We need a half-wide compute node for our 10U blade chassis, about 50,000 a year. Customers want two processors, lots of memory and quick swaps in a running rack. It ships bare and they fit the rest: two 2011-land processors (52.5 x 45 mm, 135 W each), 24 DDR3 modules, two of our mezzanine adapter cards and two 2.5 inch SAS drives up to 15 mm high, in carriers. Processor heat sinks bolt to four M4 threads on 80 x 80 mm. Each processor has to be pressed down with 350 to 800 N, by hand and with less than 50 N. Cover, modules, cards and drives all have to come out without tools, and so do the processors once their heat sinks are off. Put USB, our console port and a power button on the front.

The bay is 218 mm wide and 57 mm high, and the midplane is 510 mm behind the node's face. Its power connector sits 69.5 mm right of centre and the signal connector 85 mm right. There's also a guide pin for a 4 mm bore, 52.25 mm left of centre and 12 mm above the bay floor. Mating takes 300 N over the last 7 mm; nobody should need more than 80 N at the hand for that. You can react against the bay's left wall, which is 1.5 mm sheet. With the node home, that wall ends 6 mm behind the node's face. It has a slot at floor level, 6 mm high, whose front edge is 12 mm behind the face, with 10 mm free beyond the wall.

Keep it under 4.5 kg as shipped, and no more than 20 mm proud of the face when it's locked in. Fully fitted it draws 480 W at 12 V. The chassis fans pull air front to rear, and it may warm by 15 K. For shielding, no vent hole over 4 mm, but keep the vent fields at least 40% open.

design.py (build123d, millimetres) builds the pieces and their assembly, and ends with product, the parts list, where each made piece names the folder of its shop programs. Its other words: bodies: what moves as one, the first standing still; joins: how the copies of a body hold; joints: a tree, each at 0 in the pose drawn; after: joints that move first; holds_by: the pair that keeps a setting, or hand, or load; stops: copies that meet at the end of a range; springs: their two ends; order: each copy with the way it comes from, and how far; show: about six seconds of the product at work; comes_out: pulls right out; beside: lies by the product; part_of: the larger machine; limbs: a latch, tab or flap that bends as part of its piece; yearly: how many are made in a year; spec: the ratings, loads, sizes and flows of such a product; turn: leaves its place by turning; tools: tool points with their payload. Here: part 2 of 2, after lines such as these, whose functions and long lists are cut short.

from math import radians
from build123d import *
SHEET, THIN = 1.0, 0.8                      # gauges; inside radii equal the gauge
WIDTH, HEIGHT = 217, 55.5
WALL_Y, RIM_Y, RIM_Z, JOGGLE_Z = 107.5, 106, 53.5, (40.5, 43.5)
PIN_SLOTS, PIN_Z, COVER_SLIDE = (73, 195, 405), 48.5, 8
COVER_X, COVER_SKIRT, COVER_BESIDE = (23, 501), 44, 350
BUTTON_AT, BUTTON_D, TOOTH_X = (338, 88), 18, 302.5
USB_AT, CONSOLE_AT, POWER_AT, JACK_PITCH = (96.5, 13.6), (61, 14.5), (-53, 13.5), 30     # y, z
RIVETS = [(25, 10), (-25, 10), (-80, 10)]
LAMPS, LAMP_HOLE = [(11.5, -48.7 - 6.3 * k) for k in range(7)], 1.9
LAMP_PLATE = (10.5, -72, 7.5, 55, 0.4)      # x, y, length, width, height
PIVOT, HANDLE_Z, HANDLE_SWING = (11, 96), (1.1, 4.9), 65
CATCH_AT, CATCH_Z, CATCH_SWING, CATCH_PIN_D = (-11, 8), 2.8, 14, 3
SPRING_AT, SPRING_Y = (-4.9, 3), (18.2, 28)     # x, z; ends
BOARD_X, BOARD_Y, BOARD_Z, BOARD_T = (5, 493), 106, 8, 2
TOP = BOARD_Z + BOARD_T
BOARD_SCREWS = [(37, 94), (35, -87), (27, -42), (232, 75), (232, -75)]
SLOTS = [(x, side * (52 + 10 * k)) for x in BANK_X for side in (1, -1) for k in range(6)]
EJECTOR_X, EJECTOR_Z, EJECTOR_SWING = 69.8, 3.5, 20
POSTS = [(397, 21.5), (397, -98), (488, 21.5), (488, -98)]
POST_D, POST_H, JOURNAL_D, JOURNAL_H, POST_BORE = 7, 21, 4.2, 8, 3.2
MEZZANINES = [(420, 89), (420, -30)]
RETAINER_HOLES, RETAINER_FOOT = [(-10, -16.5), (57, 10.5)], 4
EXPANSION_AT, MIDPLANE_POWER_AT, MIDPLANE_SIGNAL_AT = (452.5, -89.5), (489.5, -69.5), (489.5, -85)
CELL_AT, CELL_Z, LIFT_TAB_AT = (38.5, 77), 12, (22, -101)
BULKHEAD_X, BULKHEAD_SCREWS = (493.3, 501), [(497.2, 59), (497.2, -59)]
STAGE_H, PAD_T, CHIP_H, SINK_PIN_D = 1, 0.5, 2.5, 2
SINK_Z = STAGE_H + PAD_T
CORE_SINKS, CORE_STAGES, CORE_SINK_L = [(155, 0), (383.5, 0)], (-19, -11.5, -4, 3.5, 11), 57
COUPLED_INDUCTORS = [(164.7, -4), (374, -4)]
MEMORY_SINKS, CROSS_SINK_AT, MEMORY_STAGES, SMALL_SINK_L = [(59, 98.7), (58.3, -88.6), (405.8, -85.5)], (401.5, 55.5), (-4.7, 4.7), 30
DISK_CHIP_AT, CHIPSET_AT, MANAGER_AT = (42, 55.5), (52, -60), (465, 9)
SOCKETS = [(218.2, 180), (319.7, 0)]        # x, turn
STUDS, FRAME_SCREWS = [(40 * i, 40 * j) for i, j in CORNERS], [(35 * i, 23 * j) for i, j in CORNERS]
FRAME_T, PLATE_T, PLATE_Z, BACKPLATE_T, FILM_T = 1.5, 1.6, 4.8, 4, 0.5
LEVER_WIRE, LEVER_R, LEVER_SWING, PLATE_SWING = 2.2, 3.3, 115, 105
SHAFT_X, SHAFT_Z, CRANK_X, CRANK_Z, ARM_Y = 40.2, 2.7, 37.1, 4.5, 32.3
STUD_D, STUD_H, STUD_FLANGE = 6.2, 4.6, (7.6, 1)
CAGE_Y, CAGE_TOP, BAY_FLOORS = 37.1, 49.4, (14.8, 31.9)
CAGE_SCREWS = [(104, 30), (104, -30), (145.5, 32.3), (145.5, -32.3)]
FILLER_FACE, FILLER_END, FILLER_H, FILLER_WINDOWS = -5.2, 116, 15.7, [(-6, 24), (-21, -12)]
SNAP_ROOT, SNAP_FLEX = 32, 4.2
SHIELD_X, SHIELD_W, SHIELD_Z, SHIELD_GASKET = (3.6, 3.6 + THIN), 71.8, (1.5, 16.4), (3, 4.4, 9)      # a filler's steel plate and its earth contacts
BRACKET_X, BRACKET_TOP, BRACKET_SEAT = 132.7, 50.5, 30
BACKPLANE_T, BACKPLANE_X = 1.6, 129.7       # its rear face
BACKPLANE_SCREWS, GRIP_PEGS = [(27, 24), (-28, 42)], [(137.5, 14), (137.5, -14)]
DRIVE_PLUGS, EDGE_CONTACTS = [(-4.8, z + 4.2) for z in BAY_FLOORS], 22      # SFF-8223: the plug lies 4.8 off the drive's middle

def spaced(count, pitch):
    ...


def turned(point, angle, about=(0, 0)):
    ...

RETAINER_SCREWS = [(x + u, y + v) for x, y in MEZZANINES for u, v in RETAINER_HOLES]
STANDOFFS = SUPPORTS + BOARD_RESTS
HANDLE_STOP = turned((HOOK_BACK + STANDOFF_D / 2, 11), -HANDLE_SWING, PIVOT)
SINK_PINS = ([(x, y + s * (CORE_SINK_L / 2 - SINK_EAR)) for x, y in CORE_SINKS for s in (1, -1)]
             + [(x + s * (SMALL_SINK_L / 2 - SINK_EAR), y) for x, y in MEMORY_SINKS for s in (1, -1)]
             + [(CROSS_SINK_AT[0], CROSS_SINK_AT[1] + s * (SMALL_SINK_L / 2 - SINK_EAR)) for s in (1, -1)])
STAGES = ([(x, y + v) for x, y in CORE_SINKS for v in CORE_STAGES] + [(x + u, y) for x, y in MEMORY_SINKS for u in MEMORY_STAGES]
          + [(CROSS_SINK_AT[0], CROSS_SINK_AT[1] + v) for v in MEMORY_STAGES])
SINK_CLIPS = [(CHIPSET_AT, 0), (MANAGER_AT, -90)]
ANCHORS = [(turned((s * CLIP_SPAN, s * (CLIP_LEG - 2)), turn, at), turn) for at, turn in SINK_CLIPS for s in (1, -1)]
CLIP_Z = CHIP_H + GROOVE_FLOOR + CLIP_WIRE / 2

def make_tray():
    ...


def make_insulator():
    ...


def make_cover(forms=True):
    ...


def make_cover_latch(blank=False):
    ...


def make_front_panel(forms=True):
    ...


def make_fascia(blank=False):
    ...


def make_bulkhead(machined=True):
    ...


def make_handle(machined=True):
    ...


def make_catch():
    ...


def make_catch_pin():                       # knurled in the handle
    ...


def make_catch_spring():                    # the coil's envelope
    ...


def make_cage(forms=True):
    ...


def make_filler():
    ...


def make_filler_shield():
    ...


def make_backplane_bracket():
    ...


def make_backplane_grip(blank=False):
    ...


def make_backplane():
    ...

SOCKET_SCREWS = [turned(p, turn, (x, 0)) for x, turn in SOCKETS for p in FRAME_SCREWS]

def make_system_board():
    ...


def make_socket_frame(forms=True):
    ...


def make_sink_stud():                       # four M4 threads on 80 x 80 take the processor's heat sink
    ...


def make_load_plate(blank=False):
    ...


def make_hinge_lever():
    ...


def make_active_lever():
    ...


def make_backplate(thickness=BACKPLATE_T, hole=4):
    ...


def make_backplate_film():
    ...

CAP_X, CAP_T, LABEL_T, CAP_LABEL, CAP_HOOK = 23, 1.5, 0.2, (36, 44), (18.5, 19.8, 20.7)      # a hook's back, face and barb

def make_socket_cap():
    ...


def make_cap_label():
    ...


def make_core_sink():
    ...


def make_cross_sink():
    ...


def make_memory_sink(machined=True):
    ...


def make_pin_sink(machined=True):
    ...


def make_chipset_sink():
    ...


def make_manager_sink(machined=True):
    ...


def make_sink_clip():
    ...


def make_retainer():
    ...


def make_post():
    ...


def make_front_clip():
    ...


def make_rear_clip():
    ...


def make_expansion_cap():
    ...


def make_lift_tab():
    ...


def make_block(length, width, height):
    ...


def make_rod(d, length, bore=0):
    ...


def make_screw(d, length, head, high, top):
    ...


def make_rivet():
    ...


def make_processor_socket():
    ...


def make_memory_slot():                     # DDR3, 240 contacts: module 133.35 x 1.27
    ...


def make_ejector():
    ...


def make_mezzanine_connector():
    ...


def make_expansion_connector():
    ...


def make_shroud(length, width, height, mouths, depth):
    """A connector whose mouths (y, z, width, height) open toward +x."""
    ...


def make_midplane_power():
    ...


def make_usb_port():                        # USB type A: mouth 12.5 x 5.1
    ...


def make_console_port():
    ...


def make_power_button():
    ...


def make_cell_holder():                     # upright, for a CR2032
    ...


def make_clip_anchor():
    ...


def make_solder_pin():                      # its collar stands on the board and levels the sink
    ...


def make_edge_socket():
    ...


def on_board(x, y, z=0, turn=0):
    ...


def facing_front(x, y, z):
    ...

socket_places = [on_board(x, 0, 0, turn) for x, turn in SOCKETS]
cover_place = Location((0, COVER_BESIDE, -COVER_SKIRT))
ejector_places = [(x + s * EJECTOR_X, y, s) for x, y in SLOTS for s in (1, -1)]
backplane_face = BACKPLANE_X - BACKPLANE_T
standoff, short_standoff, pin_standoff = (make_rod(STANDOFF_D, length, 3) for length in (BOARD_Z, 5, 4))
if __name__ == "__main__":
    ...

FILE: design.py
    screw, frame_screw, post_screw = make_screw(3, 6, 5.6, 2.4, 3.2), make_screw(4, 8, 8, 3.1, 4.9), make_screw(3, 35, 5.6, 2.4, 3.2)
    black_screw, low_screw, jack_screw = make_screw(3, 10, 5.6, 2.4, 3.2), make_screw(3, 4, 5.7, 1.65, 2.8), make_screw(2.5, 5, 5, 2.1, 2.9)
    backplane_screw = make_screw(3, 5, 5.7, 1.65, 2.8)

    rivet, slot, ejector, filler, stud = make_rivet(), make_memory_slot(), make_ejector(), make_filler(), make_sink_stud()
    socket, frame, plate, backplate, film = make_processor_socket(), make_socket_frame(), make_load_plate(), make_backplate(), make_backplate_film()
    hinge_lever, active_lever, sink_clip, anchor = make_hinge_lever(), make_active_lever(), make_sink_clip(), make_clip_anchor()
    core_sink, memory_sink, retainer, mezzanine = make_core_sink(), make_memory_sink(), make_retainer(), make_mezzanine_connector()
    post, front_clip, rear_clip, wave_washer = make_post(), make_front_clip(), make_rear_clip(), make_rod(9, 0.5, 4.3)
    stage, pad, inductor, sink_pin = make_block(6, 6, STAGE_H), make_block(6, 6, PAD_T), make_block(10.6, 36, 5), make_solder_pin()
    drive_socket, light_pipe = make_shroud(9, 42, 5, [(0, 2.5, 38, 1.8)], 5), make_rod(LAMP_HOLE + 0.09, HEIGHT + LAMP_PLATE[4] - TOP - 1.5)
    filler_shield, filler_gasket = make_filler_shield(), make_block(*SHIELD_GASKET)
    assembly = Compound(children=[
        Location() * make_tray(),  # Tray-1
        *[Location((x, y, 0)) * standoff for x, y in STANDOFFS],  # Standoff
        *[Location((x, y, 0)) * short_standoff for x, y in [PIVOT, HANDLE_STOP] + BULKHEAD_SCREWS],  # Short standoff
        Location((0, 0, SHEET)) * make_insulator(),  # Insulator-1
        Location() * make_front_panel(),  # Front panel-1
        *[facing_front(0, y, z) * rivet for y, z in RIVETS],  # Rivet
        Location() * make_fascia(),  # Fascia-1
        *[on_board(x, y, 1.5) * light_pipe for x, y in LAMPS],  # Light pipe
        Location() * make_bulkhead(),  # Bulkhead-1
        Location() * make_handle(),  # Handle-1
        Location((*PIVOT, 5)) * low_screw,  # Low screw-1
        Location() * make_catch(),  # Catch-1
        Location((*CATCH_AT, HANDLE_Z[0])) * make_catch_pin(),  # Catch pin-1
        Location((SPRING_AT[0], SPRING_Y[0], SPRING_AT[1]), (-90, 0, 0)) * make_catch_spring(),  # Catch spring-1
        Location((0, 0, BOARD_Z)) * make_system_board(),  # System board-1
        *[on_board(x, y) * screw for x, y in BOARD_SCREWS],  # Screw
        *[on_board(x, y, THIN) * screw for x, y in CAGE_SCREWS],  # Screw
        *[Location((x, y, 7)) * screw for x, y in BULKHEAD_SCREWS],  # Screw
        *[place * socket for place in socket_places],  # Processor socket
        *[place * frame for place in socket_places],  # Socket frame
        *[place * Location(at) * stud for place in socket_places for at in STUDS],  # Sink stud
        *[place * hinge_lever for place in socket_places],  # Hinge lever
        *[place * active_lever for place in socket_places],  # Active lever
        *[place * plate for place in socket_places],  # Load plate
        *[place * Location((0, 0, -BOARD_T - FILM_T)) * film for place in socket_places],  # Backplate film
        *[place * Location((0, 0, -BOARD_T - FILM_T - BACKPLATE_T)) * backplate for place in socket_places],  # Backplate
        *[on_board(x, y, FRAME_T) * frame_screw for x, y in SOCKET_SCREWS],  # Frame screw
        socket_places[0] * Location((0, 0, PLATE_Z + PLATE_T)) * make_socket_cap(),  # Socket cap-1
        socket_places[0] * Location((0, 0, PLATE_Z + PLATE_T + CAP_T)) * make_cap_label(),  # Cap label-1
        *[on_board(x, y, 0, 180 * (x < SOCKETS[0][0])) * slot for x, y in SLOTS],  # Memory slot
        *[on_board(x, y, EJECTOR_Z, 90 - 90 * s) * ejector for x, y, s in ejector_places],  # Ejector
        *[on_board(x, y) * stage for x, y in STAGES],  # Power stage
        *[on_board(x, y, STAGE_H) * pad for x, y in STAGES],  # Thermal pad
        *[on_board(x, y) * inductor for x, y in COUPLED_INDUCTORS],  # Coupled inductor
        *[on_board(x, y, SINK_Z) * core_sink for x, y in CORE_SINKS],  # Core regulator sink
        *[on_board(x, y, SINK_Z) * memory_sink for x, y in MEMORY_SINKS],  # Memory regulator sink
        on_board(*CROSS_SINK_AT, SINK_Z) * make_cross_sink(),  # Cross-finned sink-1
        *[on_board(x, y) * sink_pin for x, y in SINK_PINS],  # Solder pin
        on_board(*DISK_CHIP_AT) * make_block(23, 23, CHIP_H),  # Disk controller-1
        on_board(*DISK_CHIP_AT, CHIP_H) * make_pin_sink(),  # Pin-fin sink-1
        on_board(*CHIPSET_AT) * make_block(27, 27, CHIP_H),  # Chipset-1
        on_board(*CHIPSET_AT, CHIP_H) * make_chipset_sink(),  # Chipset sink-1
        on_board(*MANAGER_AT) * make_block(21, 21, CHIP_H),  # Management controller-1
        on_board(*MANAGER_AT, CHIP_H) * make_manager_sink(),  # Management sink-1
        *[on_board(*at, CLIP_Z, turn) * sink_clip for at, turn in SINK_CLIPS],  # Sink clip
        *[on_board(*at, 0, turn) * anchor for at, turn in ANCHORS],  # Clip anchor
        on_board(*CELL_AT) * make_cell_holder(),  # Cell holder-1
        on_board(CELL_AT[0], CELL_AT[1] + 1.6, CELL_Z) * Location((0, 0, 0), (90, 0, 0)) * make_rod(20, 3.2),  # Coin cell-1
        on_board(0, USB_AT[0]) * make_usb_port(),  # USB port-1
        on_board(0, CONSOLE_AT[0]) * make_console_port(),  # Console port-1
        *[facing_front(0, CONSOLE_AT[0] + y, CONSOLE_AT[1]) * jack_screw for y in spaced(2, JACK_PITCH)],  # Jack screw
        on_board(7.6, POWER_AT[0], 0, 180) * make_shroud(4.4, 7, 7, [(0, POWER_AT[1] - TOP, 3.1, 3.1)], 2),  # Power switch-1
        Location((0, *POWER_AT)) * make_power_button(),  # Power button-1
        on_board(*LIFT_TAB_AT) * make_lift_tab(),  # Lift tab-1
        Location((*LIFT_TAB_AT, BOARD_Z), (180, 0, 0)) * make_screw(2.9, 9.5, 5.5, 2.4, 3.6),  # Tab screw-1
        *[on_board(x, y) * mezzanine for x, y in MEZZANINES],  # Mezzanine connector
        *[on_board(x, y) * retainer for x, y in MEZZANINES],  # Adapter retainer
        *[on_board(x, y, RETAINER_FOOT) * black_screw for x, y in RETAINER_SCREWS],  # Retainer screw
        *[on_board(x, y) * post for x, y in POSTS],  # Post
        *[on_board(x, y, POST_H) * wave_washer for x, y in POSTS],  # Wave washer
        *[on_board(x, y, POST_H + 0.5) * front_clip for x, y in POSTS[:2]],  # Front adapter clip
        *[on_board(x, y, POST_H + 0.5) * rear_clip for x, y in POSTS[2:]],  # Rear adapter clip
        *[on_board(x, y, POST_H + JOURNAL_H) * post_screw for x, y in POSTS],  # Post screw
        on_board(*EXPANSION_AT) * make_expansion_connector(),  # Expansion connector-1
        on_board(*EXPANSION_AT) * make_expansion_cap(),  # Expansion cap-1
        on_board(*MIDPLANE_POWER_AT) * make_midplane_power(),  # Midplane power connector-1
        on_board(*MIDPLANE_SIGNAL_AT) * make_shroud(24, 12.5, 11.5, [(y, 5.75, 1.4, 8.5) for y in spaced(4, 2.7)], 7),  # Midplane signal connector-1
        on_board(BACKPLANE_X - BACKPLANE_T / 2, 0) * make_edge_socket(),  # Backplane socket-1
        Location() * make_cage(),  # Drive cage-1
        *[Location((0, 0, z + 0.05)) * filler for z in BAY_FLOORS],  # Drive filler
        *[Location((0, 0, z + 0.05)) * filler_shield for z in BAY_FLOORS],  # Filler shield
        *[Location((SHIELD_X[0] - SHIELD_GASKET[0] / 2, s * (CAGE_Y - THIN - SHIELD_GASKET[1] / 2), z + 3.05)) * filler_gasket for z in BAY_FLOORS for s in (1, -1)],  # Filler gasket
        Location() * make_backplane_bracket(),  # Backplane bracket-1
        Location() * make_backplane_grip(),  # Backplane grip-1
        Plane((BACKPLANE_X, 0, 0), x_dir=(0, -1, 0), z_dir=(-1, 0, 0)).location * make_backplane(),  # Backplane-1
        *[facing_front(BRACKET_X + SHEET, y, z) * pin_standoff for y, z in BACKPLANE_SCREWS],  # Pin standoff
        *[facing_front(backplane_face, y, z) * backplane_screw for y, z in BACKPLANE_SCREWS],  # Backplane screw
        *[Location((backplane_face - 4.5, y, z - 2.5), (0, 0, 180)) * drive_socket for y, z in DRIVE_PLUGS],  # Drive socket
        cover_place * make_cover(),  # Cover-1
        cover_place * make_cover_latch(),  # Cover latch-1

        *[cover_place * Location((x - COVER_SLIDE, s * (RIM_Y + 0.3 + SHEET), PIN_Z), (s * 90, 0, 0)) * pin_standoff for x in PIN_SLOTS for s in (1, -1)],  # Pin standoff
    ])


def made(name, material, finish, **more):
    return {name: {"folder": name.lower().replace(" ", "_").replace("-", "_"), "material": material, "finish": finish, **more}}

def bought(name, what, finish=None, material=None, grams=None, **more):
    return {name: {"bought": what, **({"finish": finish} if finish else {}), **({"material": material, "grams": grams} if material else {}), **more}}


def copies(name, count, first=1):
    return [f"{name}-{k}" for k in range(first, first + count)]


def each(names, way, travel):
    return {"put": names, "from": way, "travel": travel}


def on_socket(k, x, y, z):
    return [*turned((x, y), SOCKETS[k - 1][1], (SOCKETS[k - 1][0], 0)), TOP + z]


def socket_way(k, x, y, z):
    return [*turned((x, y), SOCKETS[k - 1][1]), z]


GALVANISED, STAINLESS, SPRING_STEEL = "galvanised steel DX51D", "stainless steel 304", "stainless spring steel 301"
PLASTIC, EXTRUDED = "PC-ABS V0", "aluminium 6063-T6"
BLACK, GREY, BLUE, NICKEL = "#161618 plastic", "#3c3a39 plastic", "#8797dc plastic", "nickel"
UP, DOWN, FORWARD, BACK = [0, 0, 1], [0, 0, -1], [-1, 0, 0], [1, 0, 0]
BOTH, FLEX = (1, 2), 2.2                    # sockets and bays; degrees that a lever's arm bends out of its hook
CLIPS = copies("Front adapter clip", 2) + copies("Rear adapter clip", 2)
EJECTORS = [(f"Ejector-{2 * k + n + 1}", f"Memory slot-{k + 1}", x + s * EJECTOR_X, y, s) for k, (x, y) in enumerate(SLOTS) for n, s in enumerate((1, -1))]
SINKS = copies("Core regulator sink", 2) + copies("Memory regulator sink", 3) + ["Cross-finned sink-1"]
PADS = copies("Thermal pad", len(STAGES))
CHIPS, CHIP_SINKS = ["Disk controller-1", "Chipset-1", "Management controller-1"], ["Pin-fin sink-1", "Chipset sink-1", "Management sink-1"]
SURFACE_PARTS = (copies("Processor socket", 2) + copies("Power stage", len(STAGES)) + copies("Coupled inductor", 2) + CHIPS + copies("Clip anchor", 4) + copies("Mezzanine connector", 2)
                 + ["Cell holder-1", "USB port-1", "Console port-1", "Expansion connector-1", "Midplane power connector-1", "Midplane signal connector-1", "Backplane socket-1"])
JACK_THREADS = [{"male": False, "d": 2.5, "pitch": 0.45, "from": [THIN, y, CONSOLE_AT[1] - TOP], "to": [7, y, CONSOLE_AT[1] - TOP]} for y in spaced(2, JACK_PITCH)]
SPRUNG = {"active arm 1": FLEX, "active arm 2": FLEX, "hinge arm 1": FLEX, "snap arm 2": SNAP_FLEX}
OPENED = {"hinge lever 1": 85, "load plate 2": 85, **{e[0].lower(): EJECTOR_SWING for e in EJECTORS}, **{name.lower(): 80 for name in CLIPS}}

product = {
    "name": "Half-wide blade compute node",
    "yearly": 50000,
    "part_of": "10U blade chassis",
    "pieces": {
        **made("Tray", GALVANISED, "zinc steel"),
        **made("Insulator", "PC V0", BLACK),
        **made("Cover", GALVANISED, "zinc steel"),
        **made("Cover latch", PLASTIC, BLUE, set=True),
        **made("Front panel", "steel DC01", "#3c3a39 paint"),
        **made("Fascia", PLASTIC, GREY, set=True),
        **made("Bulkhead", "zinc", "zinc"),
        **made("Handle", "zinc", "zinc"),
        **made("Catch", "acetal (POM)", BLUE),
        **made("Catch pin", "cold-heading steel C10C", "zinc steel"),
        **made("Catch spring", STAINLESS, "stainless steel"),
        **made("Drive cage", GALVANISED, "zinc steel"),
        **made("Drive filler", PLASTIC, BLACK),
        **made("Filler shield", GALVANISED, "zinc steel"),
        **made("Backplane bracket", GALVANISED, "zinc steel"),
        **made("Backplane grip", PLASTIC, BLUE, set=True),
        **made("Backplane", "FR4", "#14522a plastic"),
        **made("System board", "FR4", "#14522a plastic"),
        **made("Socket frame", "structural steel S355", NICKEL),
        **made("Sink stud", "cold-heading steel C10C", NICKEL, threads=[{"male": False, "d": 4, "pitch": 0.7, "from": [0, 0, STUD_H], "to": [0, 0, -STUD_FLANGE[1]]}]),
        **made("Load plate", STAINLESS, "stainless steel", set=True),       # half-hard strip of 900 MPa with annealed knuckles
        **made("Hinge lever", SPRING_STEEL, "stainless steel"),
        **made("Active lever", SPRING_STEEL, "stainless steel"),
        **made("Backplate", "steel DC01", NICKEL),
        **made("Backplate film", "PC V0", BLACK),
        **made("Socket cap", PLASTIC, "#2b2b2e plastic"),
        **made("Cap label", "PET", "#dfe3df plastic"),
        **made("Core regulator sink", EXTRUDED, "aluminium"),
        **made("Memory regulator sink", EXTRUDED, "aluminium"),
        **made("Cross-finned sink", EXTRUDED, "aluminium"),
        **made("Pin-fin sink", EXTRUDED, "aluminium"),
        **made("Chipset sink", EXTRUDED, "aluminium"),
        **made("Management sink", EXTRUDED, "aluminium"),
        **made("Sink clip", SPRING_STEEL, "stainless steel", flexible=True),
        **made("Adapter retainer", PLASTIC, BLACK),
        **made("Post", "free-cutting steel 11SMnPb30", "blackened steel"),
        **made("Front adapter clip", PLASTIC, BLUE),
        **made("Rear adapter clip", PLASTIC, BLUE),
        **made("Expansion cap", PLASTIC, "#242224 plastic"),
        **made("Lift tab", PLASTIC, BLUE),
        **bought("Standoff", "STANDOFF M3x8"),
        **bought("Short standoff", "STANDOFF M3x5"),
        **bought("Pin standoff", "STANDOFF M3x4"),
        **bought("Rivet", "RIVET 2.5x1.8"),
        **bought("Screw", "ISO7045 M3x6"),
        **bought("Low screw", "ISO7380 M3x4"),              # with a locking patch
        **bought("Backplane screw", "ISO7380 M3x5"),
        **bought("Frame screw", "ISO7045 M4x8", NICKEL),
        **bought("Retainer screw", "ISO7045 M3x10", "blackened steel"),
        **bought("Post screw", "ISO7045 M3x35", "blackened steel"),     # with a locking patch
        **bought("Jack screw", "ISO7045 M2.5x5"),
        **bought("Tab screw", "TAPPING 2.9x9.5"),
        **bought("Wave washer", "light wave spring 4.3 x 9, 10 N at 0.5", "stainless steel", "stainless steel", 0.1),
        **bought("Solder pin", "knurled solder pin 2.1 x 6.5 with collar", "tin", "brass", 0.4),
        **bought("Clip anchor", "solder anchor for a heat sink clip", "tin", "brass", 0.1),
        **bought("Light pipe", "press-in light pipe 2 x 44", "clear", "PC", 0.2),
        **bought("Processor socket", "LGA 2011 socket", "#2a2724 plastic", "LCP", 14, inside="#54432f plastic"),
        **bought("Memory slot", "DDR3 DIMM socket, 240 contacts", BLACK, "PA6-GF30 V0", 8),
        **bought("Ejector", "DDR3 DIMM socket, 240 contacts", "#e6dcbc plastic", "PA6 V0", 0.3),
        **bought("Power stage", "integrated power stage 6 x 6, 35 A, 2 W", BLACK, "epoxy", 0.2),
        **bought("Thermal pad", "tacky gap pad 6 x 6 x 0.75, 3 W/mK, squeezed to 0.5", "grey rubber", "silicone", 0.05),
        **bought("Coupled inductor", "five-phase coupled inductor 50 nH", "#d9dadb plastic", "ferrite", 9),
        **bought("Disk controller", "SAS controller chip 23 x 23, 5 W", BLACK, "epoxy", 3),
        **bought("Chipset", "platform controller chip 27 x 27, 8 W", BLACK, "epoxy", 4),
        **bought("Management controller", "management controller chip 21 x 21, 3 W", BLACK, "epoxy", 3),
        **bought("Cell holder", "upright CR2032 holder with two spring contacts", "#35477f plastic", "PA6 V0", 1.5),
        **bought("Coin cell", "CR2032 cell 3 V", "stainless steel", "stainless steel", 3),
        **bought("USB port", "USB type A receptacle, long body", NICKEL, "brass", 3),
        **bought("Console port", "console breakout receptacle, 26 contacts", NICKEL, "zinc", 9, threads=JACK_THREADS),
        **bought("Power switch", "side push switch with cap", BLACK, "PA6 V0", 0.6),
        **bought("Power button", "side push switch with cap", GREY, "PC", 0.4),
        **bought("Mezzanine connector", "mezzanine connector, 192 contacts", "#55565c plastic", "LCP", 12, inside="#7a4a22 plastic"),
        **bought("Expansion connector", "expansion connector, 160 contacts", BLACK, "LCP", 9),
        **bought("Midplane power connector", "blade power receptacle 12 V 60 A", "#2a2626 plastic", "LCP", 14),
        **bought("Midplane signal connector", "backplane signal receptacle, 40 contacts", BLACK, "LCP", 6),
        **bought("Backplane socket", "low card-edge socket, 44 contacts at 1.0", BLACK, "LCP", 2),
        **bought("Drive socket", "SAS drive receptacle SFF-8482", BLACK, "LCP", 3),
        **bought("Filler gasket", "conductive fabric-over-foam strip 3 x 9 x 5.5, squeezed to 4.4", "#8f9296 plastic", "PET", 0.1),
    },
    "bodies": {
        "frame": ["Tray-1"],
        "handle": ["Handle-1", "Catch pin-1"],
        "catch": ["Catch-1"],
        "power button": ["Power button-1"],
        "backplane": ["Backplane bracket-1", "Backplane grip-1", "Backplane-1", *copies("Pin standoff", 2), *copies("Backplane screw", 2), *copies("Drive socket", 2)],
        **{f"filler {k}": [f"Drive filler-{k}", f"Filler shield-{k}", *copies("Filler gasket", 2, 2 * k - 1)] for k in BOTH},
        **{f"hinge lever {k}": [f"Hinge lever-{k}"] for k in BOTH},
        **{f"active lever {k}": [f"Active lever-{k}"] for k in BOTH},
        "load plate 1": ["Load plate-1", "Socket cap-1", "Cap label-1"],
        "load plate 2": ["Load plate-2"],
        **{name.lower(): [name] for name in CLIPS + [e[0] for e in EJECTORS]},
    },
    "joins": [
        *[[name, "Tray-1", "press"] for name in copies("Standoff", len(STANDOFFS)) + copies("Short standoff", 4)],       # all standoffs are self-clinching
        ["Insulator-1", "Tray-1", "glue"], ["Fascia-1", "Front panel-1", "stake"], ["Catch pin-1", "Handle-1", "press"],
        *[[name, "Front panel-1", "press"] for name in copies("Light pipe", len(LAMPS))],       # held by crush ribs
        *[[name, "System board-1", "solder"] for name in SURFACE_PARTS + copies("Memory slot", len(SLOTS)) + copies("Solder pin", len(SINK_PINS)) + ["Power switch-1"]],
        *[[f"Sink stud-{k + 1}", f"Socket frame-{k // 4 + 1}", "press"] for k in range(8)],
        *[[f"Backplate film-{k}", f"Backplate-{k}", "glue"] for k in BOTH],
        ["Socket cap-1", "Load plate-1", "snap"], ["Cap label-1", "Socket cap-1", "glue"],
        *[[pad, stage, "glue"] for pad, stage in zip(PADS, copies("Power stage", len(STAGES)))],      # held by their own tack and the sink
        *[[f"Solder pin-{k + 1}", SINKS[k // 2], "press"] for k in range(len(SINK_PINS))],
        *[[sink, chip, "glue"] for sink, chip in zip(CHIP_SINKS, CHIPS)],       # by thermal tape, whose thickness is left out
        *[[f"Sink clip-{k // 2 + 1}", f"Clip anchor-{k + 1}", "snap"] for k in range(4)],      # sprung down and hooked into the eyes
        ["Coin cell-1", "Cell holder-1", "snap"], ["Expansion cap-1", "Expansion connector-1", "snap"],
        *[[f"Filler shield-{k}", f"Drive filler-{k}", "glue"] for k in BOTH],      # by tape, whose thickness is left out
        *[[f"Filler gasket-{k + 1}", f"Filler shield-{k // 2 + 1}", "glue"] for k in range(4)],
        ["Backplane grip-1", "Backplane bracket-1", "stake"],
        *[[f"Pin standoff-{k}", "Backplane bracket-1", "press"] for k in BOTH],
        *[[f"Drive socket-{k}", "Backplane-1", "solder"] for k in BOTH],
        ["Cover latch-1", "Cover-1", "stake"], *[[name, "Cover-1", "press"] for name in copies("Pin standoff", 6, 3)],
    ],
    "joints": [
        {"name": "handle", "type": "hinge", "on": "frame", "moves": "handle", "at": [*PIVOT, 3], "axis": DOWN, "range": [0, HANDLE_SWING], "after": {"catch": CATCH_SWING}, "holds_by": ["Catch-1", "Tray-1"]},
        {"name": "catch", "type": "hinge", "on": "handle", "moves": "catch", "at": [*CATCH_AT, 4], "axis": UP, "range": [0, CATCH_SWING]},
        {"name": "power button", "type": "slide", "on": "frame", "moves": "power button", "at": [0, *POWER_AT], "axis": BACK, "range": [0, 0.5]},
        {"name": "backplane", "type": "slide", "on": "frame", "moves": "backplane", "at": [BRACKET_X, 0, BRACKET_SEAT], "axis": UP, "range": [0, 40], "comes_out": True},
        *[{"name": f"filler {k}", "type": "slide", "on": "frame", "moves": f"filler {k}", "at": [0, 0, BAY_FLOORS[k - 1] + 8], "axis": FORWARD, "range": [0, FILLER_END + 4], "comes_out": True,
           "after": {f"snap arm {k}": SNAP_FLEX}} for k in BOTH],       # the arm is a detent: the pull itself bends it aside
        *[{"name": f"active lever {k}", "type": "hinge", "on": "frame", "moves": f"active lever {k}", "at": on_socket(k, SHAFT_X, 0, SHAFT_Z), "axis": socket_way(k, 0, 1, 0), "range": [0, LEVER_SWING],
           "after": {f"active arm {k}": FLEX}, "holds_by": [f"Active lever-{k}", f"Socket frame-{k}"]} for k in BOTH],
        *[{"name": f"hinge lever {k}", "type": "hinge", "on": "frame", "moves": f"hinge lever {k}", "at": on_socket(k, -SHAFT_X, 0, SHAFT_Z), "axis": socket_way(k, 0, -1, 0), "range": [0, LEVER_SWING],
           "after": {f"active arm {k}": FLEX, f"active lever {k}": LEVER_SWING, f"hinge arm {k}": FLEX}, "holds_by": [f"Hinge lever-{k}", f"Socket frame-{k}"]} for k in BOTH],
        *[{"name": f"load plate {k}", "type": "hinge", "on": f"hinge lever {k}", "moves": f"load plate {k}", "at": on_socket(k, -CRANK_X, 0, CRANK_Z), "axis": socket_way(k, 0, -1, 0), "range": [0, PLATE_SWING],
           "after": {f"active arm {k}": FLEX, f"active lever {k}": LEVER_SWING}, "holds_by": [f"Load plate-{k}", f"Active lever-{k}"]} for k in BOTH],
        *[{"name": name.lower(), "type": "hinge", "on": "frame", "moves": name.lower(), "at": [x, y, TOP + POST_H], "axis": UP, "holds_by": [f"Wave washer-{k + 1}", name],
           **({"range": limits} if limits else {})} for k, (name, (x, y), limits) in enumerate(zip(CLIPS, POSTS, (None, [-109.7, 82], None, [-45.3, 109.7])))],
        *[{"name": name.lower(), "type": "hinge", "on": "frame", "moves": name.lower(), "at": [x, y, TOP + EJECTOR_Z], "axis": [0, s, 0], "range": [0, EJECTOR_SWING], "holds_by": [name, slot]}
          for name, slot, x, y, s in EJECTORS],
    ],
    "limbs": [
        *[{"name": f"snap arm {k}", "of": f"Drive filler-{k}", "box": [[5, -38, -1], [SNAP_ROOT, -33, 17]], "at": [SNAP_ROOT, -35.2, BAY_FLOORS[k - 1] + 8], "axis": DOWN, "range": [0, SNAP_FLEX]} for k in BOTH],
        *[{"name": f"active arm {k}", "of": f"Active lever-{k}", "box": [[-40, -45, 0], [34, -30, 12]], "at": on_socket(k, 34, -ARM_Y, SHAFT_Z), "axis": UP, "range": [0, FLEX]} for k in BOTH],
        *[{"name": f"hinge arm {k}", "of": f"Hinge lever-{k}", "box": [[-34, 30, 0], [40, 45, 12]], "at": on_socket(k, -34, ARM_Y, SHAFT_Z), "axis": UP, "range": [0, FLEX]} for k in BOTH],
        {"name": "cover button", "of": "Cover latch-1", "box": [[290, 70, 45], [356, 110, 57]], "at": [356, BUTTON_AT[1] + COVER_BESIDE, 53.2 - COVER_SKIRT], "axis": [0, -1, 0], "range": [0, 2.4]},
    ],
    "stops": [
        {"joint": "handle", "at": 0, "between": ["Handle-1", "Tray-1"]},
        {"joint": "handle", "at": HANDLE_SWING, "between": ["Handle-1", "Short standoff-2"]},
        *[{"joint": "catch", "at": at, "between": ["Catch-1", "Handle-1"]} for at in (0, CATCH_SWING)],
        *[{"joint": f"{lever.lower()} {k}", "at": LEVER_SWING, "between": [f"{lever}-{k}", f"Socket frame-{k}"]} for lever in ("Active lever", "Hinge lever") for k in BOTH],
        *[{"joint": f"load plate {k}", "at": PLATE_SWING, "between": [f"Load plate-{k}", f"Socket frame-{k}"]} for k in BOTH],
    ],
    "springs": [{"copy": "Catch spring-1", "from": ["catch", [SPRING_AT[0], SPRING_Y[0], SPRING_AT[1]]], "to": ["handle", [SPRING_AT[0], SPRING_Y[1], SPRING_AT[1]]]}],
    "beside": ["Cover-1", "Cover latch-1", *copies("Pin standoff", 6, 3)],
    "order": [
        {"put": ["Tray-1"]},
        each(copies("Standoff", len(STANDOFFS)) + copies("Short standoff", 4), DOWN, 10),
        {"put": ["Handle-1"], "path": [[0, 0, 4.1], [-40, 0, 0]]},
        each(["Insulator-1"], UP, 60),
        each(["Low screw-1"], UP, 60), each(["Catch spring-1"], [0, -1, 0], 12),
        {**each(["Catch-1"], FORWARD, 30), "turn": {"at": [*CATCH_AT, 4], "axis": UP, "angle": 9}},
        each(["Catch pin-1"], UP, 6),
        each(["Front panel-1"], FORWARD, 30),
        each(copies("Rivet", 3), FORWARD, 6),
        each(["Fascia-1"], FORWARD, 10),
        {"group": "board", "steps": [
            {"put": ["System board-1"]},
            each(SURFACE_PARTS, UP, 25),
            each(["Power switch-1", "Power button-1"], UP, 25),
            *[each([f"Memory slot-{k + 1}", *copies("Ejector", 2, 2 * k + 1)], UP, 25) for k in range(len(SLOTS))],
            *[step for k in BOTH for step in (
                {"group": f"lid {k}", "steps": [
                    {"put": [f"Hinge lever-{k}"]},
                    {"put": [f"Load plate-{k}"], "path": [socket_way(k, -2.3, 0, 0), socket_way(k, -1.2, 0, 1.2), [0, 0, 15]]}]},
                {"group": f"loader {k}", "steps": [
                    {"put": [f"Socket frame-{k}"]},
                    {"put": [f"@lid {k}"], "path": [socket_way(k, 1.6, 0, 0), socket_way(k, 0, 2.1, 0), [0, 0, 15]]},
                    {"put": [f"Active lever-{k}"], "path": [socket_way(k, -1.6, 0, 0), socket_way(k, 0, -2.1, 0), [0, 0, 15]]},
                    each(copies("Sink stud", 4, 4 * k - 3), DOWN, 12)]},
                each([f"@loader {k}"], UP, 25),
                {"group": f"backplate {k}", "steps": [{"put": [f"Backplate-{k}"]}, each([f"Backplate film-{k}"], UP, 10)]},
                each([f"@backplate {k}"], DOWN, 10))],
            each(copies("Frame screw", 8), UP, 25),
            each(["Socket cap-1"], UP, 15), each(["Cap label-1"], UP, 15),
            each(PADS, UP, 25),
            *[step for k, sink in enumerate(SINKS) for step in (
                {"group": f"sink {k}", "steps": [{"put": [sink]}, each(copies("Solder pin", 2, 2 * k + 1), DOWN, 8)]}, each([f"@sink {k}"], UP, 25))],
            each(CHIP_SINKS, UP, 25),
            each(["Coin cell-1", "Expansion cap-1", "Lift tab-1"], UP, 30),
            each(["Tab screw-1"], DOWN, 10)]},
        {"put": ["@board"], "path": [[12, 0, 0], [0, 0, 5], [500, 0, 0]]},
        each(copies("Screw", len(BOARD_SCREWS)) + copies("Sink clip", 2), UP, 55),
        each(copies("Jack screw", 2), FORWARD, 10),
        each(copies("Light pipe", len(LAMPS)), UP, 50),
        each(["Bulkhead-1"], BACK, 20),
        each(copies("Screw", 2, 10), UP, 55),
        each(copies("Adapter retainer", 2), UP, 55),
        each(copies("Retainer screw", 4), UP, 55),
        each(copies("Post", 4), UP, 55), each(copies("Wave washer", 4), UP, 30), each(CLIPS, UP, 30), each(copies("Post screw", 4), UP, 55),
        {"put": ["Drive cage-1"], "path": [[3, 0, 0], [0, 0, 7], [20, 0, 0], [0, 0, 50]]},
        each(copies("Screw", 4, 6), UP, 55),
        {"group": "backplane", "steps": [
            {"put": ["Backplane bracket-1"]}, each(copies("Pin standoff", 2), BACK, 6), each(["Backplane grip-1"], UP, 6),
            {"group": "drive board", "steps": [{"put": ["Backplane-1"]}, each(copies("Drive socket", 2), FORWARD, 12)]},
            each(["@drive board"], FORWARD, 20), each(copies("Backplane screw", 2), FORWARD, 12)]},
        each(["@backplane"], UP, 50),
        *[step for k in BOTH for step in (
            {"group": f"filler {k}", "steps": [
                {"put": [f"Drive filler-{k}"]},
                {"group": f"shield {k}", "steps": [{"put": [f"Filler shield-{k}"]}, each(copies("Filler gasket", 2, 2 * k - 1), FORWARD, 5)]},
                each([f"@shield {k}"], UP, 20)]},
            each([f"@filler {k}"], FORWARD, FILLER_END + 4))],
        each(["Cover-1"], UP, 20),
        each(copies("Pin standoff", 5, 3)[::2], [0, 1, 0], 6),
        each(copies("Pin standoff", 5, 4)[::2], [0, -1, 0], 6),
        each(["Cover latch-1"], DOWN, 12),
    ],
    "show": [
        {"move": {"catch": CATCH_SWING}, "seconds": 0.3},
        {"move": {"handle": HANDLE_SWING}, "seconds": 0.8},
        {"move": {"catch": 0, **SPRUNG}, "seconds": 0.2},
        {"move": {**{f"active lever {k}": LEVER_SWING for k in BOTH}, "filler 2": 60}, "seconds": 0.8},
        {"move": OPENED, "seconds": 1},
        {"move": {name: 0 for name in OPENED}, "seconds": 0.8},
        {"move": {**{f"active lever {k}": 0 for k in BOTH}, "filler 2": 0, "catch": CATCH_SWING}, "seconds": 0.7},
        {"move": {**{name: 0 for name in SPRUNG}, "handle": 0}, "seconds": 0.7},
        {"move": {"catch": 0, "power button": 0.5}, "seconds": 0.2},
        {"move": {"power button": 0}, "seconds": 0.1},
        {"light": True, "seconds": 0.8},
    ],
    "spec": {
        "size": [524, 226, 56], "grams": 3900, "volts": 12, "watts": 480,       # the mass is bare; the watts are with processors, memory and drives fitted
        "swap": {"pull": FORWARD, "grip": "Handle-1", "release": "catch", "tools": False},
        "air": {"in": FORWARD, "watts": 480, "rise": 15, "m_s": 3},
        "mates": [["Drive cage-1", "drive 2.5 bay"], ["Sink stud-1", "M4"]],    # the cage is two bays, one above the other
    },
}
